We want a beginner's soldering kit for schools: a little robot car that follows a black line on paper, with its circuit board as the body. Pupils solder and assemble it on a school bench with an iron, a cross-head screwdriver, pliers and a vice, and they should be able to see how it drives. We expect 50,000 kits a year, and it has to be cheap. We're a components maker with our own lines and tooling, so parts made for this car are fine if they earn their tools. No left and right versions that a pupil can mix up, please, and nothing to adjust except the sensors.

Our printed tracks have a 16 mm black line. A 2 m loop in under a minute is quick enough, and the car should stop where it is when it's switched off. It runs indoors on two AA cells (3 V), which the buyer adds, and should draw about 1 W at most while following, short peaks aside. Finished, it must fit a storage tray of 120 x 85 x 65 mm, wire loops included, and weigh under 90 g without cells.

Expect rough hands. Someone will push the cells in with up to 100 N while the car stands on the table. Someone will grab a running wheel and hold it, so allow 0.06 N m at the wheel. Cells will also go in backwards now and then, and that mustn't kill the board.

---

**What the brief asks of the structure**

Positions run from the nose tip (x), from the centreline (y) and from the floor (z).

1. **Three load cases.**
   - Running is light. The car with cells weighs about 1.3 N, and I estimate that 0.27 N of it rests on the nose.
   - The 100 N push on the cells sizes the board and axles.
   - The caught wheel, 0.06 N m, sizes the teeth and press fits.

**Steering and driving without a gearbox**

2. **Two driven wheels and a sliding nose.** A steered front wheel would need an actuator and a linkage of its own. With one motor per side, the car steers by stopping a wheel. The nose slides on an M5 acorn nut, which needs no bearing.

3. **A worm on each motor.** Two bought gearmotors of about 30 g each would bring the car to about 100 g, over the limit, and hide the gears. Open spur gears need too many stages: 8 teeth into 42 gives 5.25:1, so two stages reach only 28:1, and they would let the car coast. One single-start worm on a 42-tooth gear gives 42:1 in one mesh. Its lead angle has a tangent of 0.5 / 5 = 0.1, below the estimated dry friction of 0.21, so the wheel locks when power goes. The price is 31% efficiency.

4. **Motor against need.** The motor is a slow 130 type, 3,600 rpm at 3 V.
   - Speed, running free: 3,600 x 2.7 / 3 / 42 = 77 rpm, or 0.10 m/s at a 25 mm tyre.
   - Torque at the wheel: 0.59 mN m x 42 x 0.31 = 7.7 mN m rated.
   - Need: dragging the nose round a stopped wheel takes about 0.27 N x 0.3 x 74 / 68 x 12.5 mm = 1.1 mN m, as the nose is 74 mm and the driven tyre 68 mm from the stopped one.
   - Grip: the tyre slips at about 0.5 N x 0.8 x 12.5 mm = 5 mN m, so the motor stalls only if the wheel is held.

**Fitting it all on one board**

5. **Upright motors at the tail, cells across the middle.** The motors stand on the board with their worms below it. The gears rise through slots, 1 mm proud of the board's top, and the whole mesh can be seen from below. The holder is 57.5 x 31 mm. Lengthwise it would add 26.5 mm to a 104 mm board and break the 120 mm limit. Crosswise it fits the 58 mm waist that the wheels need anyway.

6. **Board of 1.6 mm FR4.** With 100 N over the front cell, the bending moment between nose and axles is 100 x 34.3 x 31.2 / 65.5 = 1,630 N mm. The section is 58 x 1.6² / 6 = 24.7 mm³, so the stress is 66 MPa, a fifth of FR4's flexural strength of about 345 MPa.

**Keeping worm and gear in mesh with nothing to set**

7. **Pegs, not screws, set the centres.** The shafts are 13 mm apart. Each motor's 6.15 mm boss sits in a 6.25 mm hole. Each axle runs in two moulded sleeves 20 mm apart, and each sleeve has a 1.95 mm peg in a 2.0 mm hole. The peg also takes the screw's driving torque. The centres can still be 0.25 mm off. Backlash takes up 0.08 / (2 x tan 20°) = 0.11 mm and the axle's float 0.15 mm. That leaves only 0.01 mm to spare, so a test has to show that a mesh built at the limits runs free, or the teeth must be thinned further.

8. **Axle of 2 mm steel with a headed collar.** The gear stops against the collar. The wheel's hub on one side and a spacer against the collar on the other flank the outer sleeve, with 0.6 mm of end play. Every press ends on a stop, so pupils measure nothing.

9. **A 5 mm pitch diameter for the worm.** This gives 6.2 mm over the thread and leaves 0.8 mm of wall round the shaft. A worm of 5 mm over the thread would leave 0.2 mm.

**Seeing the line and surviving pupils**

10. **Two photoresistors 21 mm apart.** Their inner edges are 15.9 mm apart, so each just touches an edge of the 16 mm line. An LED lights the floor ahead of each. One LM393 compares the two sides and stops the motor on the darker one. Two trimmers balance the sensors.

11. **Protection on the copper side.** A stalled motor draws 2.7 V / 6.7 ohm = 0.40 A through a 0.5 A transistor. A diode across the supply trips a 0.75 A resettable fuse if the cells are reversed.

**How each piece is made at 50,000 a year**

- Board: etched on one side, drilled and routed.
- Wheels and spacers: moulded PP. Gears, sleeves and feet: moulded acetal. Worms: moulded PA6, a different plastic from the gear because the mesh runs dry. No piece is handed, so one tool serves both sides.
- Axles: headed from C45 wire, knurled, hardened and tempered, and plated.
- Holder pad: die-cut foam tape.
- Bought: motors with knurled shafts, O-ring tyres 20 x 1.8, battery holder, screws, nuts and all electronic parts.
- Wires: two from the holder and four to the motors. None crosses a moving joint.

**Order on the bench**

1. Solder the resistors, socket, signal LEDs, transistors, trimmers, capacitors and switch.
2. Fit the skid screw, its nut and the acorn nut.
3. Solder the photoresistors and floor LEDs from below, and the motor wires into their pads before any plastic is near.
4. Screw on the two feet. Stand the motors in their holes and screw them from below.
5. Press a spacer into each sleeve and stretch each tyre onto its wheel. Build each axle set: gear to the collar, spacer, outer sleeve, tyred wheel, inner sleeve. For the gear, stand its pinion on the drilled block and push the axle's other end with the vice. Set it straight up into the board and drive two screws from above.
6. Press on the worms. Each turns as its thread runs into the gear.
7. Stick down the holder, solder its leads and the motor terminals, and plug in the comparator.

For service, the comparator unplugs and the tyres stretch off. The left motor's red wire is lifted aside to change the rear cell.

**Check against the brief**

| Target | Verdict |
|---|---|
| 120 x 85 x 65 mm | Met: about 106 x 75 x 54 mm over bent sensor leads and wire loops, which leaves 11 mm of height for the motor covers |
| Under 90 g | To be weighed with the motor covers: my sum of the parts is about 79 g without them, feet included |
| 2 m in a minute | To be tested: the motors run in turn, which halves the car's speed to 0.04 to 0.05 m/s, or 40 to 50 s |
| 16 mm line | To be tested on the track |
| About 1 W | Met while the motors run in turn: 0.2 A x 3 V = 0.6 W; a start peaks near 1.4 W. Both together take 0.35 A x 3 V = 1.05 W, so the track test must show that this happens only briefly |
| Stops when off | To be tested: depends on the worm's friction |
| 100 N on the cells | To be tested: the feet keep the car from tipping, see them and the axle below |
| 0.06 N m at the wheel | To be tested: 5.7 N bends a thinned tooth with about 20 MPa, against acetal's yield of about 60 MPa, but the press fits need proof |
| Reversed cells | To be tested: the fuse must trip before the diode or the 0.5 A switch is harmed |
| No handed parts, only the sensors to adjust | Met for the parts, missed for the built axle sets, which mirror each other, and for the motor wires, which can be swapped, see below |
| School bench tools | Met with a drilled block in the kit, at a small cost: the gear needs an anvil with a hole for the axle, which the bench lacks. The block is 12 mm of aluminium with a 2.3 mm hole right through, and the axle enters it by 8.5 mm |
| Drive in view | Met from below, where worms and gears run open; from above only 1 mm of each gear shows |
| Cheap | Not costed: part prices, and whether six moulds earn their cost at 50,000 kits a year, have to be worked out |

**Trade-offs and open points**

- A push on the end of the rear cell puts 75 N on one wheel. It falls on the line from nose to wheel, so the feet can't be counted on to share it. The axle then sees 75 x 5.0 / 0.785 = 480 MPa, close to the yield of drawn C45, so it is hardened and tempered to a yield of at least 700 MPa.
- Without feet, a push on the front cell more than about 18 mm off the centreline would fall outside the line from nose to wheel and tip the car. A moulded foot under each side of the board, 21 mm from the nose tip and 26.5 mm off the centreline, moves that limit to 26.5 + 7.4 x 22.3 / 53.5 = 29.6 mm, past the cell's end at 25.3 mm. The foot stops 1 mm above the floor, so the far wheel still lifts about 3 mm before it lands. The push test has to be made with no hand under the board. The foot costs one more tool, and the board's tracks have to leave its screw hole free.
- The switch needs about 2 N, but the tail dips at about 0.27 x 65.5 / 13 = 1.4 N. It has to be pinched, with the thumb under the board.
- The fuse doesn't trip on one stalled motor, which then heats with 0.40² x 6 = 1 W. Held for minutes, its can could burn a finger, so each can needs a plastic cover, and a stall test has to show that it stays safe to touch. The cover's thickness and its hold on the can have to be worked out, and it has to clear the gear, which stands 1 mm proud of the board.
- Plus is red and minus teal on both motors, as mixed colours would give a pupil nothing to go by. Both motors must turn the same way, so red goes to the right-hand terminal of each, and the instructions have to say so. A pupil can still swap the two wires, and that wheel then runs backwards. This stays open: the motors need keyed plugs, or you have to say whether instructions are enough.
- The sleeves' arms point to the nose on both sides, so the two axle sets are mirror images, and the pressed-on wheel traps an outer sleeve that faces the wrong way. The sleeve has to be changed to fit either way round.
- The open gears run 1.5 mm above the floor and can pick up fluff.

**A motor that heats**

The model that follows has no motor covers yet. They and their stall test hold up the kit's release. The drilled block comes in the box and isn't part of the model.

design.py (build123d, millimetres) builds the pieces and their assembly, and ends with product, the parts list, where each made piece names the folder of its shop programs. Its other words: bodies: what moves as one, the first standing still; joins: how the copies of a body hold; joints: a tree, each at 0 in the pose drawn; holds_by: the pair that keeps a setting, or hand, or load; stops: copies that meet at the end of a range; couples: gears, screws, belts and cables; rolls: how it runs on the floor; cables: drawn only; order: each copy with the way it comes from, and how far; show: about six seconds of the product at work; along: threaded on before the wire is fixed; carries: the load of its use; yearly: how many are made in a year; spec: the ratings, loads, sizes and flows of such a product; lead: screwed in along its way; drives: what moves each axis. Part 1 of 2:

FILE: design.py
"""D2-5 line-tracking car: a circuit board on two worm-driven wheels and a skid.

x runs from the nose to the tail, y to the car's right, z up from the floor.
"""

from math import acos, atan, cos, degrees, pi, radians, sin, sqrt, tan

from build123d import *


# Chassis board
BOARD_L = 104
BOARD_W = 72
BOARD_T = 1.6
DECK = 22.5  # the board's top above the floor
BELLY = DECK - BOARD_T
NOSE_R = 55
WING_R = 3.5
WING_BLEND_R = 6
WAIST_W = 58
EAR_X = 91.5
EAR_ROOT_R = 3.5
EAR_TIP_R = 0.5
TAIL_R = 2.5
EAR_HOLE_D = 2
EAR_HOLE = (98, 31)
BAY_W = 20
BAY_DEPTH = 5
BAY_SHOULDER_R = 3.5
BAY_CORNER_R = 1
SLOT_L = 17
SLOT_W = 4
SLOT_R = 1
LEAD_HOLE_D = 0.8
PIN_HOLE_D = 1

# Skid
SKID_X = 9
SKID_D = 5
SKID_PITCH = 0.8
SKID_L = 20
SKID_HEAD_D = 8.5
SKID_HEAD_H = 1.5
SKID_HOLE_D = 5.3
FOOT_AT = (21, 26.5)  # one on each side, so that a push on a cell's end can't tip the car
FOOT_D = 5
FOOT_GAP = 1  # to the floor
NUT_AF = 8
NUT_H = 4.7
ACORN_H = 10  # DIN 1587 M5
ACORN_HEX_H = 4
ACORN_DOME_D = 7.5
ACORN_THREAD_L = ACORN_H - (DECK - SKID_L)  # it clamps nothing, and is locked by running it down on the screw's tip

# Worm drive, 42 : 1
MODULE = 0.5
PRESSURE_ANGLE = 20
ADDENDUM = MODULE
WORM_ADDENDUM = 1.2 * MODULE  # a long thread keeps the contact ratio over 1.2 with the centres 0.4 too wide
TIP_CLEARANCE = 0.2
THINNING = 0.08  # off each tooth and off the worm's thread, whose slant in the straight teeth leaves 0.08 of backlash
GEAR_TEETH = 42
GEAR_W = 2
GEAR_RIM_D = 17
GEAR_WEB_T = 1.5
GEAR_HUB_D = 5
PINION_TEETH = 10  # idle pinion on the gear's inner face
PINION_W = 4
PINION_DEDENDUM = 1.2 * MODULE
PINION_BORE_D = 2.1  # clear of the axle, so that the pinion's thin wall bears no press
WORM_PITCH_D = 5  # the 5 mm worm, 6.2 over its thread
WORM_L = 8
WORM_FLOOR = 1.2  # the bore is blind, and the shaft's end stops on it
WORM_BORE_L = WORM_L - WORM_FLOOR
ROOT_R = 0.15
WORM_LEAD = pi * MODULE  # one start, right hand
# The sleeves' pegs and the motor's boss hold the centres within 0.25, which the backlash and the axle's float in its sleeves take up
CENTRE_DISTANCE = (MODULE * GEAR_TEETH + WORM_PITCH_D) / 2

# Wheels and axles
TYRE_D = 25  # on the wheel
TYRE_CORD = 1.8
TYRE_SEAT_D = 21.5  # stretches the ISO 3601 O-ring 20 x 1.8 by 7.5 %
WHEEL_D = 24
WHEEL_CROWN = 0.3
WHEEL_FLANGE = 0.9
WHEEL_EDGE_R = 0.5
WHEEL_HUB_D = 5
WHEEL_FLOOR = 1.5  # the axle's end stops on it
AXLE_D = 2
AXLE_L = 30
AXLE_CHAMFER = 0.3
COLLAR_D = 3.2  # headed on the axle: the gear stops on it, and it takes the outward thrust
COLLAR_L = 0.8
COLLAR_R = 0.2
KNURL_D = 2.08  # over the crests, on the axle and on the motor shaft; both are drawn plain
PRESS_BORE_D = KNURL_D - 0.1  # wheel, gear and worm: 0.1 tight on the crests, 0.02 on the plain wire
RUNNING_BORE_D = AXLE_D + 0.3  # the outer sleeve passes over the wheel's knurl
LEAD_IN = 0.3
DRAFT = 1
END_PLAY = 0.6  # left between the collar and the wheel's hub when the wheel is pressed home
SLEEVE_W = 5.2
SLEEVE_L = 5.4
SLEEVE_PILOT_D = 1.7
SLEEVE_YS = (26.5, 6.5)
ARM_W = 2.4  # each sleeve has an arm that lies under the board and ends in a peg
ARM_H = 1.9
ARM_GAP = 0.3  # to the board, so that the spacer alone seats and the sleeve stands square
ARM_GUSSET = 2.5
PEG_REACH = 10  # ahead of the axle, under the battery holder
PEG_HOLE_D = 2
PEG_D = PEG_HOLE_D - 0.05  # it sets the axle's distance from the worm, and takes the screw's driving torque
PEG_L = 1.5  # in the board
SPACER_D = 3.8
SPACER_BORE_D = 2.3
SPACER_L = 2.5
SPACER_SEAT_D = SPACER_D - 0.04  # the spacer is pressed into the sleeve's top
SPACER_SEAT_DEPTH = 0.8
ARM_ROOT = SPACER_D / 2 + LEAD_IN  # from the screw, clear of the spacer
SLEEVE_SCREW_D = 2.2
SLEEVE_SCREW_PITCH = 0.8
SLEEVE_SCREW_L = 8
SLEEVE_SCREW_HEAD_D = 3.3
SLEEVE_SCREW_HEAD_H = 1.4
SLEEVE_HOLE_D = 2.3
AXLE_X = 74.5
AXLE_Z = TYRE_D / 2
DRIVE_Y = 18  # gears, worms and motors
WHEEL_Y = BOARD_W / 2
TYRE_OFFSET = WHEEL_CROWN + WHEEL_FLANGE + TYRE_CORD / 2
WHEEL_W = TYRE_OFFSET + TYRE_CORD / 2 + WHEEL_FLANGE
WHEEL_L = WHEEL_Y - SLEEVE_YS[0] - SLEEVE_L / 2 - END_PLAY / 3
AXLE_SPACER_Y = SLEEVE_YS[0] - SLEEVE_L / 2 - END_PLAY / 3
COLLAR_Y = AXLE_SPACER_Y - SPACER_L - END_PLAY / 3  # its outer face
GEAR_HUB_L = COLLAR_Y - COLLAR_L - DRIVE_Y - GEAR_W / 2
SLEEVE_H = BELLY - SPACER_L + SPACER_SEAT_DEPTH - AXLE_Z
GEAR_SEAT = WHEEL_Y - WHEEL_FLOOR - COLLAR_Y + COLLAR_L  # the collar's inner face, from the axle's outer end
AXLE_KNURLS = [(0.5, 4.5), (GEAR_SEAT + 0.4, GEAR_SEAT + GEAR_HUB_L + GEAR_WEB_T)]  # straight knurls under the wheel and the gear's hub

# 130 motor, measured up from its output face
MOTOR_X = AXLE_X + CENTRE_DISTANCE
MOTOR_D = 20.4
MOTOR_FLATS = 15.4
MOTOR_CORNER_R = 3
MOTOR_L = 25
CAN_L = 20
CAN_T = 0.6
MOTOR_BOSS_D = 6.15
MOTOR_BOSS_H = 1.6
MOTOR_HOLE_D = MOTOR_BOSS_D + 0.1  # centres the boss
MOTOR_SCREW_SPAN = 12.4
MOTOR_SCREW_D = 1.7
MOTOR_SCREW_L = 4
MOTOR_SCREW_HEAD_D = 3.2
MOTOR_SCREW_HEAD_H = 1.4
MOTOR_SCREW_HOLE_D = 1.9
MOTOR_PILOT_D = 1.3
TAB_W = 2.2
RELIEF_W = 1.1
RELIEF_DEPTH = 1.3
DIMPLE = (4.2, 2.2)
NOTCH_W = 3.6
NOTCH_Y = 7.4
CAP_EDGE_R = 2
CAP_BLEND_R = 0.4
CAP_BOSS_D = 9.5
CAP_BOSS_H = 2
CAP_SPIGOT_L = 1.5
CAP_ROOM = (11, 12.4)
CAP_CEILING = 23.6
BRUSH_Z = 22
BRUSH_W = 2
BRUSH_T = 0.2
TERMINAL_X = -10.6
TERMINAL_Y = 5
SHAFT_D = 2
SHAFT_OUT = 11.8
WORM_Z = DECK - SHAFT_OUT - WORM_FLOOR + WORM_L / 2
WORM_TURN = 360 * (WORM_Z - AXLE_Z) / WORM_LEAD  # brings its groove to the gear's tooth
SHAFT_TOP = 28.3
SHAFT_PLAY = 0.04
BUSH_D = 5
BUSH_Z = -1.1
MAGNET_BORE_D = 13.8
MAGNET_ARC = 80
MAGNET_Z = 4
MAGNET_L = 13
ROTOR_D = 13
ROTOR_Z = 6.5
ROTOR_L = 8
ROTOR_SPOKE_W = 2.2
COIL_T = 1.4
COMMUTATOR_D = 3.6

# Holder for two IEC R6 (AA) cells, 14.5 x 50.5; the kit is sold without cells
CELL_D = 14.5
HOLDER_X = 50.7
HOLDER_L = 57.5
HOLDER_W = 31
HOLDER_H = 12.6
HOLDER_END_T = 1.5
HOLDER_FLOOR_T = 0.8
HOLDER_SIDE_H = 8
HOLDER_CORNER_R = 4
HOLDER_BLEND_R = 0.5
CRADLE_D = CELL_D + 0.1
CELL_X = 7.4
CELL_Z = HOLDER_FLOOR_T + CRADLE_D / 2
CRADLE_CORNER_R = 4
RIB_T = 1.2
RIB_H = 5
MARK_W = 0.4
LIP_Y = 14
LIP_L = 9.5
LIP_RAMP = 3
EYELET_D = 2.6
EYELET_FLANGE_D = 5.8
EYELET_NECK_D = 3.6  # a wire's eye lies round it, under the flange
EYELET_SEAT_D = 5
EYELET_SEAT_DEPTH = 0.6
SPRING_D = 7
SPRING_WIRE_D = 0.5
SPRING_L = 9  # free; a cell presses it to 4 or less
SPRING_TURNS = 4
WIRE_HOLE_D = 2.4
WIRE_HOLE = (3.1, 3)
END_WALL_Y = HOLDER_L / 2 - HOLDER_END_T
PAD = (24, 44, 2)  # double-sided foam tape
PAD_CORNER_R = 2
HOLDER_Z = DECK + PAD[2]

# Electronic parts: x, and y to either side
PITCH = 2.54
LEAD_D = 0.5
LEAD_END = BOARD_T + 1  # clipped 1 beyond the board
LAMP_AT = (5.6, 10.5)
LAMP_DROP = 14  # its tip below the board
SENSOR_AT = (11.3, 10.5)
SENSOR_PITCH = 3.4
SENSOR_DROP = 12  # its face below the board
SENSOR_TAIL = (13.5, 10)  # the uncut leads, bent forward and up
SENSOR_HEAD = (4.3, 5.1, 2)
CAPACITOR_AT = (6.3, 17)
CAPACITOR_D = 5
CAPACITOR_H = 11
CAPACITOR_PITCH = 2
LAMP_RESISTOR_AT = (11.7, 22)
SIGNAL_RESISTOR_AT = (15.7, 22)
SENSOR_RESISTOR_AT = (15.8, 8.5)
BASE_RESISTOR_AT = (30.2, 17.3)
BASE_OHMS = 100
RESISTOR_PITCH = 3 * PITCH
SIGNAL_LED_AT = (15.2, 32.3)
LED_D = 5
LED_H = 8.6
LED_FLANGE_D = 5.8
TRIMMER_AT = (21.4, 9)
TRIMMER_W = 6.4
TRIMMER_PITCH = 5
TRIMMER_H = 4.8
TRIMMER_STANDOFF = 1.8
TRIMMER_ROTOR_D = 6
TRIMMER_TRAVEL = 210
TRANSISTOR_AT = (24.2, 21.5)
TRANSISTOR_D = 4.8
TRANSISTOR_STANDOFF = 3
COMPARATOR_X = 30
DIP_ROWS = 3 * PITCH
SOCKET_W = 10
SOCKET_H = 4.2
SOCKET_GRIP = 0.04  # its contacts close that much on a leg
CHIP = (9.2, 6.2, 3.3)
CHIP_Z = SOCKET_H + 0.4
CHIP_LEG = (0.5, 0.25, 3)  # the part that enters the socket
SWITCH_X = MOTOR_X  # between the motors
SWITCH_W = 8.5
SWITCH_H = 9
SWITCH_TOP = 14
SWITCH_STEM_W = 3
SWITCH_TRAVEL = 2.5
SWITCH_LATCH = 1.5  # where the stem stays when it is on
SWITCH_PINS = (2.5, 5)
SWITCH_FOOT_Z = SWITCH_H - 1.7
BATTERY_PLUS_PAD = (33.6, 26)
BATTERY_MINUS_PAD = (33.6, 23)
MOTOR_PAD_X = 68.5
MOTOR_PLUS_PAD_Y = 9.4
MOTOR_MINUS_PAD_Y = 12.4
WIRE_D = 1.1

FUSE_X = 38.5  # in the plus track, next to its pad
MOTOR_DIODE_X = 58.5  # one across each motor
MOTOR_CAPACITOR_X = 62.5  # 100 nF across each motor
RAIL_DIODE_X = 54  # across the switched rail
RAIL_CAPACITOR_X = 58.5  # 100 uF across the switched rail
CHIP_CAPACITOR_X = 29  # 100 nF under the comparator

# What a motor gets, and what its wheel gets from it
VOLTS = 3
MOTOR_RPM = 3600  # running free at 3 V
MOTOR_RATED, MOTOR_STALL = 0.00059, 0.0035  # N m at 3 V
MOTOR_OHMS = 6
SOURCE_OHMS = 0.7  # cells, springs, fuse and switch
DRIVER_DROP = 0.3  # volts across the transistor
STALL_AMPS = (VOLTS - DRIVER_DROP) / (MOTOR_OHMS + SOURCE_OHMS)
MESH_FRICTION = 0.2  # nylon on acetal, dry; above the lead angle's tangent, so the worm locks the wheel
LEAD_ANGLE = atan(MODULE / WORM_PITCH_D)
WORM_EFFICIENCY = tan(LEAD_ANGLE) / tan(LEAD_ANGLE + atan(MESH_FRICTION / cos(radians(PRESSURE_ANGLE))))
WHEEL_RATED = MOTOR_RATED * GEAR_TEETH * WORM_EFFICIENCY
WHEEL_PEAK = MOTOR_STALL * STALL_AMPS / (VOLTS / MOTOR_OHMS) * GEAR_TEETH * WORM_EFFICIENCY
WHEEL_SPEED = MOTOR_RPM * 6 * (VOLTS - DRIVER_DROP) / VOLTS / GEAR_TEETH  # degrees a second

LEFT, RIGHT = SIDES = (-1, 1)
ON_BASE = (Align.CENTER, Align.CENTER, Align.MIN)
HANGING = (Align.CENTER, Align.CENTER, Align.MAX)
TRIMMER_PINS = [(-TRIMMER_PITCH / 2, TRIMMER_PITCH / 2), (TRIMMER_PITCH / 2, 0), (-TRIMMER_PITCH / 2, -TRIMMER_PITCH / 2)]


def both(at):
    """A place on the left and on the right."""
    return [(at[0], side * at[1]) for side in SIDES]


def polar(radius, angle):
    return radius * cos(radians(angle)), radius * sin(radians(angle))


# ---------------------------------------------------------------- made pieces


def board_outline():
    wing_y = BOARD_W / 2 - WING_R
    wing = Vector(NOSE_R - sqrt((NOSE_R - WING_R) ** 2 - wing_y**2), wing_y)
    blend_y = WAIST_W / 2 + WING_BLEND_R
    blend = Vector(wing.X + sqrt((WING_R + WING_BLEND_R) ** 2 - (blend_y - wing_y) ** 2), blend_y)
    nose_end = wing + (wing - Vector(NOSE_R, 0)).normalized() * WING_R
    wing_end = wing + (blend - wing).normalized() * WING_R
    waist = (blend.X, WAIST_W / 2)
    corners = {
        (EAR_X, WAIST_W / 2): EAR_ROOT_R,
        (EAR_X, BOARD_W / 2): EAR_TIP_R,
        (BOARD_L, BOARD_W / 2): TAIL_R,
        (BOARD_L, BAY_W / 2): BAY_SHOULDER_R,
        (BOARD_L - BAY_DEPTH, BAY_W / 2): BAY_CORNER_R,
    }
    with BuildSketch() as outline:
        with BuildLine():
            RadiusArc((0, 0), nose_end, NOSE_R)
            RadiusArc(nose_end, wing_end, WING_R)
            RadiusArc(wing_end, waist, -WING_BLEND_R)
            Polyline(waist, *corners, (BOARD_L - BAY_DEPTH, 0), (0, 0))
        make_face()
        for corner, radius in corners.items():
            fillet(outline.vertices().sort_by_distance((*corner, 0))[0], radius)
        mirror(about=Plane.XZ)
        with Locations(*both((AXLE_X, DRIVE_Y))):
            RectangleRounded(SLOT_L, SLOT_W, SLOT_R, mode=Mode.SUBTRACT)
    return outline.sketch


# Diameter and places of the board's plain holes
BOARD_HOLES = [
    (SKID_HOLE_D, [(SKID_X, 0)]),
    (SLEEVE_HOLE_D, both(FOOT_AT)),
    (SLEEVE_HOLE_D, [at for y in SLEEVE_YS for at in both((AXLE_X, y))]),
    (PEG_HOLE_D, [at for y in SLEEVE_YS for at in both((AXLE_X - PEG_REACH, y))]),
    (MOTOR_HOLE_D, both((MOTOR_X, DRIVE_Y))),
    (MOTOR_SCREW_HOLE_D, [(x, y + way * MOTOR_SCREW_SPAN / 2) for x, y in both((MOTOR_X, DRIVE_Y)) for way in (-1, 1)]),
    (EAR_HOLE_D, both(EAR_HOLE)),
]


def make_chassis_board():
    with BuildPart() as board:
        extrude(board_outline(), BOARD_T)
        for diameter, places in BOARD_HOLES:
            with Locations(*places):
                Hole(diameter / 2)
        for at in (LAMP_RESISTOR_AT, SIGNAL_RESISTOR_AT, SENSOR_RESISTOR_AT, BASE_RESISTOR_AT):
            with Locations(*both(at)), GridLocations(0, RESISTOR_PITCH, 1, 2):
                Hole(LEAD_HOLE_D / 2)
        for at, pitch in ((LAMP_AT, PITCH), (SIGNAL_LED_AT, PITCH), (SENSOR_AT, SENSOR_PITCH)):
            with Locations(*both(at)), GridLocations(0, pitch, 1, 2):
                Hole(LEAD_HOLE_D / 2)
        with Locations(*both(CAPACITOR_AT)), GridLocations(CAPACITOR_PITCH, 0, 2, 1):
            Hole(LEAD_HOLE_D / 2)
        with Locations(*both(TRANSISTOR_AT)), GridLocations(PITCH, 0, 3, 1):
            Hole(LEAD_HOLE_D / 2)
        with Locations((COMPARATOR_X, 0)), GridLocations(PITCH, DIP_ROWS, 4, 2):
            Hole(LEAD_HOLE_D / 2)
        with Locations(*both(TRIMMER_AT)), Locations(*TRIMMER_PINS):
            Hole(PIN_HOLE_D / 2)
        with Locations((SWITCH_X, 0)), GridLocations(*SWITCH_PINS, 3, 2):
            Hole(PIN_HOLE_D / 2)
        with Locations(BATTERY_PLUS_PAD, BATTERY_MINUS_PAD, *both((MOTOR_PAD_X, MOTOR_PLUS_PAD_Y)), *both((MOTOR_PAD_X, MOTOR_MINUS_PAD_Y))):
            Hole(PIN_HOLE_D / 2)
    return board.part


def involute_teeth(teeth, dedendum):
    """The outline of a spur gear, with one tooth on +x."""
    pitch_r = MODULE * teeth / 2
    base_r = pitch_r * cos(radians(PRESSURE_ANGLE))
    root_r, tip_r = pitch_r - dedendum, pitch_r + ADDENDUM
    foot_r = root_r + ROOT_R
    start_r = max(foot_r, base_r)

    def involute(r):
        angle = acos(base_r / r)
        return tan(angle) - angle

    def half(r):
        return degrees((pi * MODULE / 2 - THINNING) / (2 * pitch_r) + involute(pitch_r) - involute(r))

    with BuildSketch() as outline:
        with BuildLine():
            for tooth in range(teeth):
                middle, following = 360 * tooth / teeth, 360 * (tooth + 1) / teeth
                for way in (-1, 1):
                    ThreePointArc(*[polar(r, middle + way * half(r)) for r in (start_r, pitch_r, tip_r)])
                    if foot_r < start_r:
                        Line(*[polar(r, middle + way * half(start_r)) for r in (foot_r, start_r)])
                Line(polar(tip_r, middle - half(tip_r)), polar(tip_r, middle + half(tip_r)))
                ThreePointArc(polar(foot_r, middle + half(start_r)), polar(root_r, (middle + following) / 2), polar(foot_r, following - half(start_r)))
        make_face()
    return outline.sketch


def bore_mouths(part, diameter):
    """The round edges of a bore along z, lowest first."""
    return part.edges().filter_by(GeomType.CIRCLE).filter_by(lambda e: abs(e.radius - diameter / 2) < 0.001).sort_by(Axis.Z)


def make_gear():
    """The teeth are centred on z = 0, the hub points to -z and the pinion to +z."""
    with BuildPart() as gear:
        extrude(involute_teeth(GEAR_TEETH, WORM_ADDENDUM + TIP_CLEARANCE), GEAR_W / 2, both=True)
        for way in (-1, 1):
            with BuildSketch(Plane.XY.offset(way * GEAR_W / 2)):
                Circle(GEAR_RIM_D / 2)
            extrude(amount=-way * (GEAR_W - GEAR_WEB_T) / 2, taper=10, mode=Mode.SUBTRACT)
        with BuildSketch(Plane.XY.offset(-GEAR_WEB_T / 2)):
            Circle(GEAR_HUB_D / 2)
        extrude(amount=-(GEAR_HUB_L + (GEAR_W - GEAR_WEB_T) / 2), taper=DRAFT)
        fillet(gear.edges().filter_by(GeomType.CIRCLE).filter_by(lambda e: abs(abs(e.center().Z) - GEAR_WEB_T / 2) < 0.001), ROOT_R)
        extrude(involute_teeth(PINION_TEETH, PINION_DEDENDUM), GEAR_W / 2 + PINION_W)
        Hole(PRESS_BORE_D / 2)
        chamfer(bore_mouths(gear, PRESS_BORE_D)[0], LEAD_IN)
        with Locations((0, 0, GEAR_WEB_T / 2)):
            Cylinder(PINION_BORE_D / 2, GEAR_W + PINION_W, align=ON_BASE, mode=Mode.SUBTRACT)
    return gear.part


def make_worm():
    """Centred on z = 0, where its groove faces -x; the bore opens upward."""
    root_r, tip_r = WORM_PITCH_D / 2 - ADDENDUM - TIP_CLEARANCE, WORM_PITCH_D / 2 + WORM_ADDENDUM
    clear_r = tip_r + 0.1
    turns = int(WORM_L / WORM_LEAD / 2) + 1

    def half(r):
        return WORM_LEAD / 4 + THINNING / 2 + (r - WORM_PITCH_D / 2) * tan(radians(PRESSURE_ANGLE))

    with BuildPart() as groove:
        with BuildSketch(Plane.XZ) as gap:
            Polygon((root_r, -half(root_r)), (clear_r, -half(clear_r)), (clear_r, half(clear_r)), (root_r, half(root_r)), align=None)
            fillet(gap.vertices().group_by(Axis.X)[0], ROOT_R)
        with BuildLine():
            Helix(WORM_LEAD, WORM_LEAD, WORM_PITCH_D / 2)
        sweep(is_frenet=True)
    with BuildPart() as worm:
        Cylinder(tip_r, WORM_L, rotation=(0, 0, 45))
        chamfer(worm.edges().filter_by(GeomType.CIRCLE), WORM_ADDENDUM)
        for turn in range(-turns, turns + 1):
            with Locations((0, 0, (turn - 0.5) * WORM_LEAD)):
                add(groove.part, mode=Mode.SUBTRACT)
        with Locations((0, 0, WORM_L / 2)):
            Hole(PRESS_BORE_D / 2, WORM_BORE_L)
        chamfer(bore_mouths(worm, PRESS_BORE_D)[-1], LEAD_IN)
    return worm.part


def make_wheel():
    """The crown of the outer face is at z = 0 and the hub points to +z."""
    rim_r, hub_r = WHEEL_D / 2, WHEEL_HUB_D / 2
    with BuildPart() as wheel:
        with BuildSketch(Plane.XZ) as section:
            with BuildLine():
                TangentArc((0, 0), (rim_r, WHEEL_CROWN), tangent=(1, 0))
                Polyline(
                    (rim_r, WHEEL_CROWN),
                    (rim_r, WHEEL_W),
                    (hub_r, WHEEL_W),
                    (hub_r - (WHEEL_L - WHEEL_W) * tan(radians(DRAFT)), WHEEL_L),
                    (PRESS_BORE_D / 2 + LEAD_IN, WHEEL_L),
                    (PRESS_BORE_D / 2, WHEEL_L - LEAD_IN),
                    (PRESS_BORE_D / 2, WHEEL_FLOOR),
                    (0, WHEEL_FLOOR),
                    (0, 0),
                )
            make_face()
            fillet(section.vertices().group_by(Axis.X)[-1], WHEEL_EDGE_R)
            fillet(section.vertices().sort_by_distance((hub_r, WHEEL_W, 0))[0], WHEEL_EDGE_R)
            with Locations((TYRE_SEAT_D / 2 + TYRE_CORD, TYRE_OFFSET)):
                SlotCenterToCenter(TYRE_CORD, TYRE_CORD, mode=Mode.SUBTRACT)
        revolve(axis=Axis.Z)
    return wheel.part


def make_tyre():
    """A bought O-ring, as it sits stretched in its groove."""
    with BuildPart() as tyre:
        Torus((TYRE_D - TYRE_CORD) / 2, TYRE_CORD / 2)
    return tyre.part


def make_axle():
    """The wheel's end is at z = 0."""
    with BuildPart() as axle:
        Cylinder(AXLE_D / 2, AXLE_L, align=ON_BASE)
        chamfer(axle.edges().filter_by(GeomType.CIRCLE), AXLE_CHAMFER)
        with Locations((0, 0, GEAR_SEAT)):
            Cylinder(COLLAR_D / 2, COLLAR_L, align=HANGING)
        fillet(axle.edges().filter_by(GeomType.CIRCLE).filter_by_position(Axis.Z, GEAR_SEAT - COLLAR_L - 0.1, GEAR_SEAT + 0.1), COLLAR_R)
    return axle.part


def make_axle_sleeve():
    """A three-way block with flats to grip: the axle runs along y, the screw cuts its thread from above, and the arm points to -x."""
    half, arm_top = SLEEVE_W / 2, BELLY - ARM_GAP - AXLE_Z
    arm_z, arm_end = arm_top - ARM_H, -PEG_REACH - ARM_W / 2 - LEAD_IN
    with BuildPart() as sleeve:
        with BuildSketch(Plane.XZ):
            Circle(half)
            Rectangle(SLEEVE_W, SLEEVE_H, align=(Align.CENTER, Align.MIN))
        extrude(amount=SLEEVE_L / 2, both=True, taper=DRAFT)
        with BuildSketch(Plane.XZ) as arm:
            Polygon((-ARM_ROOT, arm_top), (arm_end, arm_top), (arm_end, arm_z), (-ARM_ROOT - ARM_GUSSET, arm_z), (-ARM_ROOT, arm_z - ARM_GUSSET), align=None)
            fillet(arm.vertices().group_by(Axis.X)[0].sort_by(Axis.Y)[0], ARM_H / 2)
        extrude(amount=ARM_W / 2, both=True)
        with Locations((-PEG_REACH, 0, arm_top)):
            Cylinder(PEG_D / 2, ARM_GAP + PEG_L, align=ON_BASE)
        chamfer(sleeve.edges().group_by(Axis.Z)[-1], LEAD_IN)
        with Locations((0, 0, SLEEVE_H)):
            Hole(SPACER_SEAT_D / 2, SPACER_SEAT_DEPTH)
        chamfer(bore_mouths(sleeve, SPACER_SEAT_D)[-1], LEAD_IN / 2)
        with Locations((0, 0, SLEEVE_H - SPACER_SEAT_DEPTH)):
            CounterSinkHole(SLEEVE_PILOT_D / 2, SLEEVE_PILOT_D / 2 + LEAD_IN, SLEEVE_H - SPACER_SEAT_DEPTH, 90)
        with Locations(Plane.XZ.offset(SLEEVE_L / 2), Plane.XZ.offset(-SLEEVE_L / 2).reverse()):
            CounterSinkHole(RUNNING_BORE_D / 2, RUNNING_BORE_D / 2 + LEAD_IN, SLEEVE_L, 90)
    return sleeve.part


def make_spacer():
    with BuildPart() as spacer:
        Cylinder(SPACER_D / 2, SPACER_L, align=ON_BASE)
        Hole(SPACER_BORE_D / 2)
        chamfer(bore_mouths(spacer, SPACER_BORE_D), LEAD_IN / 2)
    return spacer.part


def make_foot():
    """Its top bears on the board from below, at z = 0; a sleeve screw cuts its thread from above."""
    length = BELLY - FOOT_GAP
    with BuildPart() as foot:
        Cone(FOOT_D / 2 - length * tan(radians(DRAFT)), FOOT_D / 2, length, align=HANGING)
        fillet(foot.edges().group_by(Axis.Z)[0], 0.5)
        CounterSinkHole(SLEEVE_PILOT_D / 2, SLEEVE_PILOT_D / 2 + LEAD_IN, SLEEVE_SCREW_L, 90)
    return foot.part


def make_holder_pad():
    with BuildPart() as pad:
        with BuildSketch():
            RectangleRounded(*PAD[:2], PAD_CORNER_R)
        extrude(amount=PAD[2])
    return pad.part


# ---------------------------------------------------------------- screws and nuts


def cross_head_screw(d, length, head_d, head_h, point):
    """The head bears on z = 0; point is the length of the tip's cone."""
    floor = head_h - d * 0.45  # of the recess
    with BuildPart() as screw:
        Cylinder(head_d / 2, head_h, align=ON_BASE)
        fillet(screw.edges().group_by(Axis.Z)[-1], head_h * 0.4)
        Cylinder(d / 2, length - point, align=HANGING)
        with Locations((0, 0, point - length)):
            Cone(max(d / 2 - point, d / 10), d / 2, point, align=HANGING)
        for turn in (0, 90):
            with BuildSketch(Plane.XZ.rotated((0, 0, turn))):
                Polygon((-head_d * 0.28, head_h), (-d * 0.1, floor), (d * 0.1, floor), (head_d * 0.28, head_h), align=None)
            extrude(amount=d * 0.1, both=True, mode=Mode.SUBTRACT)
    return screw.part


def make_skid_screw():
    return cross_head_screw(SKID_D, SKID_L, SKID_HEAD_D, SKID_HEAD_H, 0.5)


def make_sleeve_screw():
    return cross_head_screw(SLEEVE_SCREW_D, SLEEVE_SCREW_L, SLEEVE_SCREW_HEAD_D, SLEEVE_SCREW_HEAD_H, 0.5)


def make_motor_screw():
    return cross_head_screw(MOTOR_SCREW_D, MOTOR_SCREW_L, MOTOR_SCREW_HEAD_D, MOTOR_SCREW_HEAD_H, 1.3)


def hexagon(height):
    with BuildPart() as nut:
        Cylinder(NUT_AF / sqrt(3), height, align=ON_BASE)
        chamfer(nut.edges().filter_by(GeomType.CIRCLE), 0.5)
        with BuildSketch():
            RegularPolygon(NUT_AF / 2, 6, major_radius=False)
        extrude(amount=height, mode=Mode.INTERSECT)
    return nut.part


def make_skid_nut():
    with BuildPart() as nut:
        add(hexagon(NUT_H))
        Hole(SKID_D / 2)
    return nut.part


def make_acorn_nut():
    dome_z = ACORN_H - ACORN_DOME_D / 2
    with BuildPart() as nut:
        add(hexagon(ACORN_HEX_H))
        Cylinder(ACORN_DOME_D / 2, dome_z, align=ON_BASE)
        with Locations((0, 0, dome_z)):
            Sphere(ACORN_DOME_D / 2, arc_size1=0, align=ON_BASE)
        Cylinder(SKID_D / 2, ACORN_THREAD_L, align=ON_BASE, mode=Mode.SUBTRACT)
    return nut.part


# ---------------------------------------------------------------- motor


def motor_section(inset, z):
    with BuildSketch(Plane.XY.offset(z)) as section:
        Circle(MOTOR_D / 2 - inset)
        Rectangle(MOTOR_FLATS - 2 * inset, MOTOR_D + 1, mode=Mode.INTERSECT)
        fillet(section.vertices().filter_by(lambda v: abs(v.Y) > 1), MOTOR_CORNER_R - inset)
    return section.sketch


def tab_reliefs():
    """The round-ended cuts in the can's rim either side of a tab, drawn outside the can on +y."""
    with BuildSketch(Plane.XZ.offset(-MOTOR_D / 2)) as reliefs:
        with Locations((0, CAN_L)), GridLocations(TAB_W + RELIEF_W, 0, 2, 1):
            SlotOverall(2 * RELIEF_DEPTH, RELIEF_W, rotation=90)
    return reliefs.sketch


def make_motor_can():
    with BuildPart() as can:
        extrude(motor_section(0, 0), CAN_L)
        fillet(can.edges().group_by(Axis.Z)[0], CAN_T)
        extrude(motor_section(CAN_T, CAN_T), CAN_L, mode=Mode.SUBTRACT)
        Cylinder(MOTOR_BOSS_D / 2, MOTOR_BOSS_H, align=HANGING)
        chamfer(can.edges().group_by(Axis.Z)[0], LEAD_IN)
        with Locations((0, 0, BUSH_Z)):
            Cylinder(BUSH_D / 2, CAN_T - BUSH_Z, align=ON_BASE, mode=Mode.SUBTRACT)
        Hole(SHAFT_D / 2 + 0.3)
        with GridLocations(0, MOTOR_SCREW_SPAN, 1, 2):  # drawn collars for the screws
            Cylinder(MOTOR_PILOT_D, 2, align=ON_BASE)
            Hole(MOTOR_PILOT_D / 2)
        for turn in (0, 180):
            extrude(tab_reliefs().rotate(Axis.Z, turn), 2, mode=Mode.SUBTRACT)
            with Locations(Rot(0, 0, turn)):
                with Locations((0, MOTOR_D / 2 - 0.8, MAGNET_Z)):  # step on which a magnet stands
                    Box(DIMPLE[0], 1, 3, align=HANGING)
                with Locations((0, MOTOR_D / 2 - 1, CAN_L)):  # tab, bent over the cap's ledge
                    Box(TAB_W, 1.8, CAN_T, align=ON_BASE)
                with Locations((0, MOTOR_D / 2 - 1.1, CAN_L + CAN_T)):  # mark of the staking punch
                    Box(TAB_W / 2, 1, 0.2, align=HANGING, mode=Mode.SUBTRACT)
            with BuildSketch(Plane.XZ.rotated((0, 0, turn)).offset(MOTOR_D / 2)):  # dimple that raises the step
                with Locations((0, MAGNET_Z - 1.6)):
                    SlotOverall(*DIMPLE)
            extrude(amount=-0.5, taper=35, mode=Mode.SUBTRACT)
    return can.part


def make_motor_brush():
    """A leaf brush and its solder terminal in one strip, centred on z = 0."""
    knee_x, leaf_y = 0.6 - CAP_ROOM[0] / 2, (COMMUTATOR_D + BRUSH_T) / 2 + 0.02
    with BuildPart() as brush:
        with Locations(((TERMINAL_X + knee_x) / 2, TERMINAL_Y)):
            Box(knee_x - TERMINAL_X, BRUSH_T, BRUSH_W)
        with Locations((knee_x, (TERMINAL_Y + leaf_y) / 2)):
            Box(BRUSH_T, TERMINAL_Y - leaf_y + BRUSH_T, BRUSH_W)
        with Locations((knee_x, leaf_y)):
            Box(COMMUTATOR_D / 2 - knee_x, BRUSH_T, BRUSH_W, align=(Align.MIN, Align.CENTER, Align.CENTER))
        chamfer(brush.edges().filter_by(Axis.Y).group_by(Axis.X)[0], 0.5)
        with Locations(Location((TERMINAL_X + 0.9, TERMINAL_Y, 0), (90, 0, 0))):  # eye for the wire
            Hole(0.4)
    return brush.part


def make_motor_cap():
    top = MOTOR_L + CAP_BOSS_H
    with BuildPart() as lugs:  # they fill the can's reliefs
        extrude(motor_section(0, CAN_L), -RELIEF_DEPTH)
        extrude(tab_reliefs(), MOTOR_D, mode=Mode.INTERSECT)
    with BuildPart() as cap:
        extrude(motor_section(0, CAN_L), MOTOR_L - CAN_L)
        fillet(cap.edges().group_by(Axis.Z)[-1], CAP_EDGE_R)
        with BuildSketch(Plane.XY.offset(CAN_L)):  # notches for the can's tabs
            with GridLocations(0, 2 * (NOTCH_Y + NOTCH_W), 1, 2):
                RectangleRounded(NOTCH_W, 2 * NOTCH_W, 1.5)
        extrude(amount=MOTOR_L - CAN_L, mode=Mode.SUBTRACT)
        fillet(cap.faces().sort_by(Axis.Z)[-1].edges().filter_by(lambda e: abs(e.center().X) < NOTCH_W / 2 + 0.1), CAP_BLEND_R)
        add(lugs.part)
        extrude(motor_section(CAN_T, CAN_L), -CAP_SPIGOT_L)
        with BuildSketch(Plane.XY.offset(MOTOR_L)):  # bearing boss with one flat
            Circle(CAP_BOSS_D / 2)
            with Locations((0.8, 0)):
                Rectangle(CAP_BOSS_D, CAP_BOSS_D + 1, mode=Mode.INTERSECT)
        extrude(amount=CAP_BOSS_H)
        fillet(cap.edges(Select.LAST).filter_by(Plane.XY), CAP_BLEND_R)
        with Locations((-MOTOR_FLATS / 2, 0, BRUSH_Z)):  # terminal block
            Box(2.4, 2 * TERMINAL_Y - 2, 2 * (BRUSH_Z - CAN_L))
        with Locations((0, 0, CAP_CEILING)):
            Box(*CAP_ROOM, CAP_CEILING, align=HANGING, mode=Mode.SUBTRACT)
        Hole((SHAFT_D + SHAFT_PLAY) / 2)
        with Locations((-2.5, 0, top)):  # vent slot
            Box(1.1, 5, top, align=HANGING, mode=Mode.SUBTRACT)
        with Locations((-MOTOR_FLATS / 2, 0, BRUSH_Z)), GridLocations(0, 2 * TERMINAL_Y, 1, 2):
            Box(MOTOR_FLATS - CAP_ROOM[0] + 1, BRUSH_T, BRUSH_W, mode=Mode.SUBTRACT)
    return cap.part


def make_motor_bush():
    with BuildPart() as bush:
        with Locations((0, 0, BUSH_Z)):
            Cylinder(BUSH_D / 2, CAN_T - BUSH_Z, align=ON_BASE)
        Hole((SHAFT_D + SHAFT_PLAY) / 2)
    return bush.part


def make_motor_magnet():
    with BuildPart() as magnet:
        with BuildSketch(Plane.XY.offset(MAGNET_Z)):
            Circle(MOTOR_D / 2 - CAN_T)
            Circle(MAGNET_BORE_D / 2, mode=Mode.SUBTRACT)
            Polygon((0, 0), polar(MOTOR_D, 90 - MAGNET_ARC / 2), polar(MOTOR_D, 90 + MAGNET_ARC / 2), align=None, mode=Mode.INTERSECT)
        extrude(amount=MAGNET_L)
    return magnet.part


def bent_wire(diameter, radius, *points):
    with BuildPart() as wire:
        with BuildLine() as path:
            FilletPolyline(*points, radius=radius)
        with BuildSketch(Plane(points[0], z_dir=Vector(points[1]) - Vector(points[0]))):
            Circle(diameter / 2)
        sweep(path=path.wire())
    return wire.part


def make_magnet_spring():
    """A wire U that presses the two magnets apart."""
    wire_d, x, edge = 0.7, 6, radians(MAGNET_ARC / 2)
    y = (x * cos(edge) - wire_d / 2) / sin(edge)
    low, high = MAGNET_Z + 0.5, MAGNET_Z + MAGNET_L - 1
    return bent_wire(wire_d, 1.5, (x, -y, high), (x, -y, low), (x, y, low), (x, y, high))


def make_motor_shaft():
    with BuildPart() as shaft:
        with Locations((0, 0, -SHAFT_OUT)):
            Cylinder(SHAFT_D / 2, SHAFT_OUT + SHAFT_TOP, align=ON_BASE)
        chamfer(shaft.edges().filter_by(GeomType.CIRCLE), 0.2)
        with Locations((0, 0, CAN_T + 0.1)):  # collar that takes the worm's thrust
            Cylinder(1.7, 2, align=ON_BASE)
    return shaft.part


def make_rotor_core():
    with BuildPart() as core:
        with BuildSketch(Plane.XY.offset(ROTOR_Z)):
            Circle(ROTOR_D / 2)
            Circle(ROTOR_D / 2 - 0.9, mode=Mode.SUBTRACT)
            with PolarLocations(ROTOR_D / 2, 3, 60):
                Rectangle(3, 1.8, mode=Mode.SUBTRACT)
            with PolarLocations(ROTOR_D / 4 - 0.25, 3):
                Rectangle(ROTOR_D / 2 - 0.5, ROTOR_SPOKE_W)
            Circle(SHAFT_D)
            Circle(SHAFT_D / 2, mode=Mode.SUBTRACT)
        extrude(amount=ROTOR_L)
    return core.part


def make_rotor_coil():
    with BuildPart() as coil:
        with BuildSketch(Plane.YZ.offset(SHAFT_D + 0.2)):
            with Locations((0, ROTOR_Z + ROTOR_L / 2)):
                RectangleRounded(ROTOR_SPOKE_W + 2 * COIL_T, ROTOR_L + 2 * COIL_T, COIL_T)
                Rectangle(ROTOR_SPOKE_W, ROTOR_L, mode=Mode.SUBTRACT)
        extrude(amount=2 * COIL_T)
    return coil.part


def make_commutator():
    with BuildPart() as commutator:
        with Locations((0, 0, CAP_CEILING - 0.1)):
            Cylinder(COMMUTATOR_D / 2, 6, align=HANGING)
            with PolarLocations(COMMUTATOR_D / 2, 3):
                Box(0.6, 0.3, 4.5, align=HANGING, mode=Mode.SUBTRACT)
        with Locations((0, 0, CAP_CEILING - 4.6)):
            Cylinder(2.7, 1.5, align=HANGING)
        Hole(SHAFT_D / 2, MOTOR_L)
    return commutator.part


# ---------------------------------------------------------------- battery holder


def make_holder_tray():
    side_r = HOLDER_W / 2 - CELL_X
    with BuildSketch() as floor:  # the room under the cells, either side of the rib
        with Locations((0, HOLDER_FLOOR_T)):
            Rectangle(2 * CELL_X + CRADLE_D, CRADLE_D / 2, align=(Align.CENTER, Align.MIN))
        fillet(floor.vertices().group_by(Axis.Y)[0], CRADLE_CORNER_R)
        Rectangle(RIB_T, 2 * HOLDER_H, mode=Mode.SUBTRACT)
    with BuildPart() as tray:
        with BuildSketch(Plane.XZ) as cradles:  # two cradles, whose outer walls curl over the cells
            Rectangle(HOLDER_W, CELL_Z, align=(Align.CENTER, Align.MIN))
            with Locations((0, CELL_Z)):
                SlotCenterToCenter(2 * CELL_X, 2 * side_r)
                with GridLocations(2 * CELL_X, 0, 2, 1):
                    Circle(CRADLE_D / 2, mode=Mode.SUBTRACT)
            with Locations((0, RIB_H)):
                Rectangle(2 * CELL_X, 2 * HOLDER_H, align=(Align.CENTER, Align.MIN), mode=Mode.SUBTRACT)
            add(floor.sketch, mode=Mode.SUBTRACT)
            fillet(cradles.vertices().filter_by(lambda v: abs(v.X) < RIB_T and v.Y > RIB_H - 0.1), HOLDER_BLEND_R)
        extrude(amount=END_WALL_Y, both=True)
        with BuildSketch(Plane.YZ):  # only four lips stand above the cells' axes
            Rectangle(HOLDER_L, HOLDER_SIDE_H, align=(Align.CENTER, Align.MIN))
            for y in (-LIP_Y, LIP_Y):
                foot, top = LIP_L / 2 + LIP_RAMP, LIP_L / 2
                Polygon((y - foot, HOLDER_SIDE_H), (y + foot, HOLDER_SIDE_H), (y + top, HOLDER_H), (y - top, HOLDER_H), align=None)
        extrude(amount=HOLDER_W, both=True, mode=Mode.INTERSECT)
        for turn in (0, 180):
            wall = Plane.XZ.rotated((0, 0, turn)).offset(END_WALL_Y)
            with BuildSketch(wall) as end:
                Rectangle(HOLDER_W, HOLDER_H, align=(Align.CENTER, Align.MIN))
                fillet(end.vertices().group_by(Axis.Y)[-1], HOLDER_CORNER_R)
                with Locations((-CELL_X, CELL_Z), (CELL_X, CELL_Z)):
                    Circle(EYELET_D / 2, mode=Mode.SUBTRACT)
                with Locations((0, WIRE_HOLE[1])), GridLocations(2 * WIRE_HOLE[0], 0, 2, 1):
                    Circle(WIRE_HOLE_D / 2, mode=Mode.SUBTRACT)
            extrude(amount=HOLDER_END_T)
            outside = tray.faces().sort_by(Axis(wall.origin, wall.z_dir))[-1]
            fillet(outside.outer_wire().edges().filter_by(lambda e: e.center().Z > 1), HOLDER_BLEND_R)
            with BuildSketch(wall.offset(HOLDER_END_T)):
                with Locations((-CELL_X, CELL_Z), (CELL_X, CELL_Z)):
                    Circle(EYELET_SEAT_D / 2)
            extrude(amount=-EYELET_SEAT_DEPTH, mode=Mode.SUBTRACT)
            with BuildSketch(Plane.XY.rotated((0, 0, turn)).offset(HOLDER_FLOOR_T)):  # polarity mark and ejector marks
                with Locations((-CELL_X, 0)):
                    for inset, mode in ((0, Mode.ADD), (2 * MARK_W, Mode.SUBTRACT)):
                        Rectangle(6 - inset, 20 - inset, mode=mode)
                    with Locations((0, 11)):
                        for inset, mode in ((0, Mode.ADD), (2 * MARK_W, Mode.SUBTRACT)):
                            Rectangle(2.8 - inset, 2.8 - inset, mode=mode)
                    with Locations((0, 14.5)):
                        Rectangle(2.6, MARK_W)
                        Rectangle(MARK_W, 2.6)
                    with GridLocations(0, 39, 1, 2):
                        Circle(2.1)
            extrude(amount=-0.2, mode=Mode.SUBTRACT)
        with Locations((-CELL_X, 0, HOLDER_FLOOR_T), (CELL_X, 0, HOLDER_FLOOR_T)):
            CounterSinkHole(1.1, 1.5)
        with Locations((-CELL_X, END_WALL_Y - 1.5)):  # window under the plus contact
            Box(6, 1.6, 4, mode=Mode.SUBTRACT)
    return tray.part


def make_holder_eyelet():
    """The neck stands on z = 0, and the rolled end lies in its seat in the wall."""
    grip = HOLDER_END_T - EYELET_SEAT_DEPTH
    with BuildPart() as eyelet:
        Cylinder(EYELET_NECK_D / 2, 1.3, align=ON_BASE)
        fillet(eyelet.edges().group_by(Axis.Z)[-1], 0.3)
        with Locations((0, 0, SPRING_WIRE_D)):
            Cylinder(EYELET_FLANGE_D / 2, 0.4, align=ON_BASE)
        Cylinder(EYELET_D / 2, grip, align=HANGING)
        with Locations((0, 0, -grip)):
            Cylinder(2, 0.5, align=HANGING)
        fillet(eyelet.edges().group_by(Axis.Z)[0], 0.3)
        Hole(EYELET_D / 2 - 0.4)
        with Locations((0, 0, -grip)), PolarLocations(EYELET_D / 2, 4, 45):  # the rolled end splits into lobes
            Box(EYELET_D, 0.3, 0.5, align=HANGING, mode=Mode.SUBTRACT)
    return eyelet.part


def contact_spring(eye_x):
    """A coil on the z axis, whose tail runs along the wall to an eye round the eyelet at eye_x."""
    wire_r, coil_r, eye_r = SPRING_WIRE_D / 2, (SPRING_D - SPRING_WIRE_D) / 2, (EYELET_NECK_D + SPRING_WIRE_D) / 2
    tail_end = eye_x + (eye_r if eye_x < coil_r else -eye_r)
    with BuildPart() as spring:
        with BuildLine() as coil:
            Helix((SPRING_L - SPRING_WIRE_D) / SPRING_TURNS, SPRING_L - SPRING_WIRE_D, coil_r, center=(0, 0, wire_r))
        with BuildSketch(Plane(coil.line @ 0, z_dir=coil.line % 0)):
            Circle(wire_r)
        sweep(is_frenet=True)
        with Locations((eye_x, 0, wire_r)):
            Torus(eye_r, wire_r, rotation=(0, 0, 90))
        with BuildSketch(Plane.YZ.offset(coil_r)):
            with Locations((0, wire_r)):
                Circle(wire_r - 0.02)
        extrude(amount=tail_end - coil_r)
    return spring.part


def make_holder_spring():
    return contact_spring(0)


def make_link_spring():
    """Its tail joins the two cells in series."""
    return contact_spring(2 * CELL_X)


# ---------------------------------------------------------------- electronic parts
# Each has z = 0 on the board face that it stands on. Resistors and the surface-mounted parts are placed with the board.


def lead(height):
    """A round lead through the board, rising to that height."""
    with BuildPart() as wire:
        Cylinder(LEAD_D / 2, height + LEAD_END, align=ON_BASE)
    return Pos(0, 0, -LEAD_END) * wire.part


def led(standoff):
    with BuildPart() as lamp:
        with Locations((0, 0, standoff)):
            Cylinder(LED_FLANGE_D / 2, 1, align=ON_BASE)
            Cylinder(LED_D / 2, LED_H - LED_D / 2, align=ON_BASE)
        with Locations((0, 0, standoff + LED_H - LED_D / 2)):
            Sphere(LED_D / 2, arc_size1=0, align=ON_BASE)
        for y in (-PITCH / 2, PITCH / 2):
            with Locations((0, y)):
                add(lead(standoff))
    return lamp.part


def make_signal_led():
    return led(0)


def make_floor_led():
    return led(LAMP_DROP - LED_H)


def make_photoresistor():
    with BuildPart() as cell:
        with BuildSketch(Plane.XY.offset(SENSOR_DROP)):
            Circle(SENSOR_HEAD[1] / 2)
            Rectangle(SENSOR_HEAD[0], SENSOR_HEAD[1] + 1, mode=Mode.INTERSECT)
        extrude(amount=-SENSOR_HEAD[2])
        fillet(cell.edges().group_by(Axis.Z)[-1], 0.3)
    return cell.part


def make_photoresistor_lead():
    """Left long, so that the cell's height can be set; z = 0 is the board's top."""
    reach, rise = SENSOR_TAIL
    foot = SENSOR_HEAD[2] - SENSOR_DROP - BOARD_T
    return bent_wire(LEAD_D, 3, (0, 0, foot), (0, 0, rise * 0.3), (-reach * 0.4, 0, rise * 0.7), (-reach, 0, rise))


def make_capacitor():
    with BuildPart() as capacitor:
        with Locations((0, 0, 0.3)):
            Cylinder(CAPACITOR_D / 2 - 0.3, CAPACITOR_H - 0.6, align=ON_BASE)
        for x in (-CAPACITOR_PITCH / 2, CAPACITOR_PITCH / 2):
            with Locations((x, 0)):
                add(lead(0.3))
    return capacitor.part


def make_capacitor_sleeve():
    with BuildPart() as sleeve:
        Cylinder(CAPACITOR_D / 2, CAPACITOR_H, align=ON_BASE)
        fillet(sleeve.edges().filter_by(GeomType.CIRCLE), 0.5)
        with Locations((0, 0, 1.8)):  # sealing bead
            Torus(CAPACITOR_D / 2 + 0.6, 0.75, mode=Mode.SUBTRACT)
        with Locations((0, 0, 0.3)):
            Cylinder(CAPACITOR_D / 2 - 0.3, CAPACITOR_H - 0.6, align=ON_BASE, mode=Mode.SUBTRACT)
        Hole(CAPACITOR_D / 2 - 0.7)
    return sleeve.part


def make_transistor():
    """TO-92 with its flat toward -y and its outer leads spread."""
    with BuildPart() as transistor:
        with BuildSketch(Plane.XY.offset(TRANSISTOR_STANDOFF)):
            Circle(TRANSISTOR_D / 2)
            with Locations((0, 1.1)):
                Rectangle(TRANSISTOR_D + 1, TRANSISTOR_D, mode=Mode.INTERSECT)
        extrude(amount=TRANSISTOR_D)
        add(lead(TRANSISTOR_STANDOFF))
        for way in (-1, 1):
            foot, root = way * PITCH, way * PITCH / 2
            add(bent_wire(LEAD_D, 0.5, (foot, 0, -LEAD_END), (foot, 0, 0.8), (root, 0, 2.2), (root, 0, TRANSISTOR_STANDOFF + 0.2)))
    return transistor.part

def make_trimmer():
    with BuildPart() as trimmer:
        with BuildSketch(Plane.XY.offset(TRIMMER_STANDOFF)):
            RectangleRounded(TRIMMER_W, TRIMMER_W, 0.5)
        extrude(amount=TRIMMER_H - TRIMMER_STANDOFF)
        with Locations((0, 0, TRIMMER_STANDOFF)):
            Cylinder(1.5, 0.8, align=ON_BASE, mode=Mode.SUBTRACT)
            Hole(1)
            with Locations(*TRIMMER_PINS[::2]):  # legs of the track's ends
                Box(0.3, 0.8, TRIMMER_STANDOFF + LEAD_END, align=HANGING)
                Box(0.3, 1.4, TRIMMER_STANDOFF, align=HANGING)
    return trimmer.part


def make_trimmer_wiper():
    """The wiper's leg, which rises up the trimmer's rear face."""
    with BuildPart() as wiper:
        with Locations((TRIMMER_PITCH / 2, 0, TRIMMER_STANDOFF)):
            Box(0.3, 0.8, TRIMMER_STANDOFF + LEAD_END, align=HANGING)
            Box((TRIMMER_W - TRIMMER_PITCH) / 2, 2.4, 0.3, align=(Align.MIN, Align.CENTER, Align.MAX))
        with Locations((TRIMMER_W / 2, 0, TRIMMER_STANDOFF - 0.3)):
            Box(0.3, 2.4, TRIMMER_H - TRIMMER_STANDOFF + 0.3, align=(Align.MIN, Align.CENTER, Align.MIN))
    return wiper.part


def make_trimmer_rotor():
    with BuildPart() as rotor:
        with Locations((0, 0, TRIMMER_H)):
            Cylinder(TRIMMER_ROTOR_D / 2, 1.2, align=ON_BASE)
            chamfer(rotor.edges().group_by(Axis.Z)[-1], 0.2)
            Cylinder(0.98, TRIMMER_H - TRIMMER_STANDOFF - 0.8, align=HANGING)
        with Locations((0, 0, TRIMMER_STANDOFF + 0.8)):  # rivet head
            Cylinder(1.4, 0.6, align=HANGING)
        with Locations((0, 0, TRIMMER_H + 1.2)):  # cross slot
            Box(0.7, 3.6, 0.9, align=HANGING, mode=Mode.SUBTRACT)
            Box(2.2, 0.7, 0.9, align=HANGING, mode=Mode.SUBTRACT)
        with Locations((TRIMMER_ROTOR_D / 2, 0, TRIMMER_H)):  # notch that points at the wiper's place
            Box(1.4, 2.4, 1.2, align=ON_BASE, mode=Mode.SUBTRACT)
    return rotor.part


def make_socket():
    """DIP-8, with its notch toward +x."""
    with BuildPart() as socket:
        Box(4 * PITCH, SOCKET_W, SOCKET_H, align=ON_BASE)
        with Locations((0, 0, SOCKET_H)):
            Box(4 * PITCH, DIP_ROWS - 3, 1, align=HANGING, mode=Mode.SUBTRACT)
            with GridLocations(PITCH, DIP_ROWS, 4, 2):
                Box(1.8, 1.4, 0.4, align=HANGING, mode=Mode.SUBTRACT)
                Box(CHIP_LEG[0], CHIP_LEG[1] - SOCKET_GRIP, CHIP_LEG[2] + 0.3, align=HANGING, mode=Mode.SUBTRACT)
        with Locations((2 * PITCH, 0)):
            Hole(0.9)
        for pin in GridLocations(PITCH, DIP_ROWS, 4, 2).locations:
            with Locations(pin):
                add(lead(0))
    return socket.part


def make_comparator():
    with BuildPart() as chip:
        with BuildSketch(Plane.XY.offset(CHIP_Z + CHIP[2] / 2)):
            Rectangle(*CHIP[:2])
        extrude(amount=CHIP[2] / 2, both=True, taper=7)
        with Locations((CHIP[0] / 2, 0, CHIP_Z + CHIP[2])):  # notch at pin 1
            Cylinder(0.8, 0.6, align=HANGING, mode=Mode.SUBTRACT)
    return chip.part


def make_comparator_leg():
    """One leg of the row on +y."""
    width, thick, length = CHIP_LEG
    knee_z, shoulder_z = CHIP_Z + CHIP[2] / 2, SOCKET_H - 0.4
    with BuildPart() as leg:
        with Locations((0, DIP_ROWS / 2, knee_z + thick / 2)):
            Box(1.5, thick, knee_z + thick / 2 - shoulder_z, align=HANGING)
        with Locations((0, CHIP[1] / 2, knee_z)):
            Box(1.5, (DIP_ROWS - CHIP[1]) / 2, thick, align=(Align.CENTER, Align.MIN, Align.CENTER))
        with Locations((0, DIP_ROWS / 2, SOCKET_H)):
            Box(width, thick, length, align=HANGING)
    return leg.part


def make_switch():
    with BuildPart() as switch:
        Box(SWITCH_W, SWITCH_W, SWITCH_H, align=ON_BASE)
        chamfer(switch.edges().group_by(Axis.Z)[-1], 0.3)
        with Locations((0, 0, SWITCH_H)):
            Box(SWITCH_STEM_W + 0.2, SWITCH_STEM_W + 0.2, 3, mode=Mode.SUBTRACT)
        with Locations((0, 0, SWITCH_FOOT_Z + 1)):  # room for the stem's foot
            Box(SWITCH_STEM_W + 1.2, SWITCH_STEM_W + 1.2, SWITCH_TRAVEL + 1, align=HANGING, mode=Mode.SUBTRACT)
        with GridLocations(*SWITCH_PINS, 3, 2):
            Box(0.7, 0.3, LEAD_END, align=HANGING)
    return switch.part


def make_switch_stem():
    with BuildPart() as stem:
        with Locations((0, 0, SWITCH_FOOT_Z)):
            Box(SWITCH_STEM_W + 1, SWITCH_STEM_W + 1, 1, align=ON_BASE)
            Box(SWITCH_STEM_W, SWITCH_STEM_W, SWITCH_TOP - SWITCH_FOOT_Z, align=ON_BASE)
        chamfer(stem.edges().group_by(Axis.Z)[-1], 0.3)
    return stem.part


# ---------------------------------------------------------------- assembly


def on_axle(side, y):
    """On the axle's line, y from the middle, with z pointing inward."""
    return Location((AXLE_X, side * y, AXLE_Z), (side * 90, 0, 0))


def on_end_wall(side, x):
    """Inside an end wall of the holder, with z pointing along the cell."""
    return Location((HOLDER_X + x, side * END_WALL_Y, HOLDER_Z + CELL_Z), (side * 90, 0, 0))


def on_deck(at):
    return [Location((*place, DECK)) for place in both(at)]


def under_deck(at):
    return [Location((*place, BELLY), (180, 0, 0)) for place in both(at)]


if __name__ == "__main__":
    motors, trimmers, chip = on_deck((MOTOR_X, DRIVE_Y)), on_deck(TRIMMER_AT), Location((COMPARATOR_X, 0, DECK))
    sleeves = [(AXLE_X, side * y) for side in SIDES for y in SLEEVE_YS]
    wheel, tyre, axle, gear, worm = make_wheel(), make_tyre(), make_axle(), make_gear(), make_worm()
    sleeve, spacer, sleeve_screw, motor_screw = make_axle_sleeve(), make_spacer(), make_sleeve_screw(), make_motor_screw()
    can, cap, bush, magnet, brush = make_motor_can(), make_motor_cap(), make_motor_bush(), make_motor_magnet(), make_motor_brush()
    magnet_spring, shaft, core, coil, commutator = make_magnet_spring(), make_motor_shaft(), make_rotor_core(), make_rotor_coil(), make_commutator()
    eyelet, chip_leg, sensor_lead = make_holder_eyelet(), make_comparator_leg(), make_photoresistor_lead()
    assembly = Compound(children=[
        Location((0, 0, BELLY)) * make_chassis_board(),  # Chassis board-1
        Location((SKID_X, 0, DECK)) * make_skid_screw(),  # Skid screw-1
        Location((SKID_X, 0, BELLY - NUT_H)) * make_skid_nut(),  # Skid nut-1
        Location((SKID_X, 0, ACORN_H), (180, 0, 0)) * make_acorn_nut(),  # Acorn nut-1
        *[Location((*at, BELLY)) * make_foot() for at in both(FOOT_AT)],  # Foot
        *[on_axle(side, WHEEL_Y) * wheel for side in SIDES],  # Wheel
        *[on_axle(side, WHEEL_Y - TYRE_OFFSET) * tyre for side in SIDES],  # Tyre
        *[on_axle(side, WHEEL_Y - WHEEL_FLOOR) * axle for side in SIDES],  # Axle
        *[on_axle(side, DRIVE_Y) * gear for side in SIDES],  # Gear
        *[Location((*at, AXLE_Z)) * sleeve for at in sleeves],  # Axle sleeve
        *[Location((*at, BELLY - SPACER_L)) * spacer for at in sleeves],  # Spacer
        *[on_axle(side, AXLE_SPACER_Y) * spacer for side in SIDES],  # Spacer
        *[Location((*at, DECK)) * sleeve_screw for at in [*sleeves, *both(FOOT_AT)]],  # Sleeve screw
        *[Location((MOTOR_X, side * DRIVE_Y, WORM_Z), (0, 0, WORM_TURN)) * worm for side in SIDES],  # Worm
        *[motor * can for motor in motors],  # Motor can
        *[motor * cap for motor in motors],  # Motor cap
        *[motor * bush for motor in motors],  # Motor bush
        *[motor * Rot(0, 0, turn) * magnet for motor in motors for turn in (0, 180)],  # Motor magnet
        *[motor * magnet_spring for motor in motors],  # Magnet spring
        *[motor * Location((0, 0, BRUSH_Z), (turn, 0, 0)) * brush for motor in motors for turn in (0, 180)],  # Motor brush
        *[motor * shaft for motor in motors],  # Motor shaft
        *[motor * core for motor in motors],  # Rotor core
        *[motor * Rot(0, 0, turn) * coil for motor in motors for turn in (0, 120, 240)],  # Rotor coil
        *[motor * commutator for motor in motors],  # Commutator
        *[motor * Location((0, way * MOTOR_SCREW_SPAN / 2, -BOARD_T), (180, 0, 0)) * motor_screw for motor in motors for way in (-1, 1)],  # Motor screw
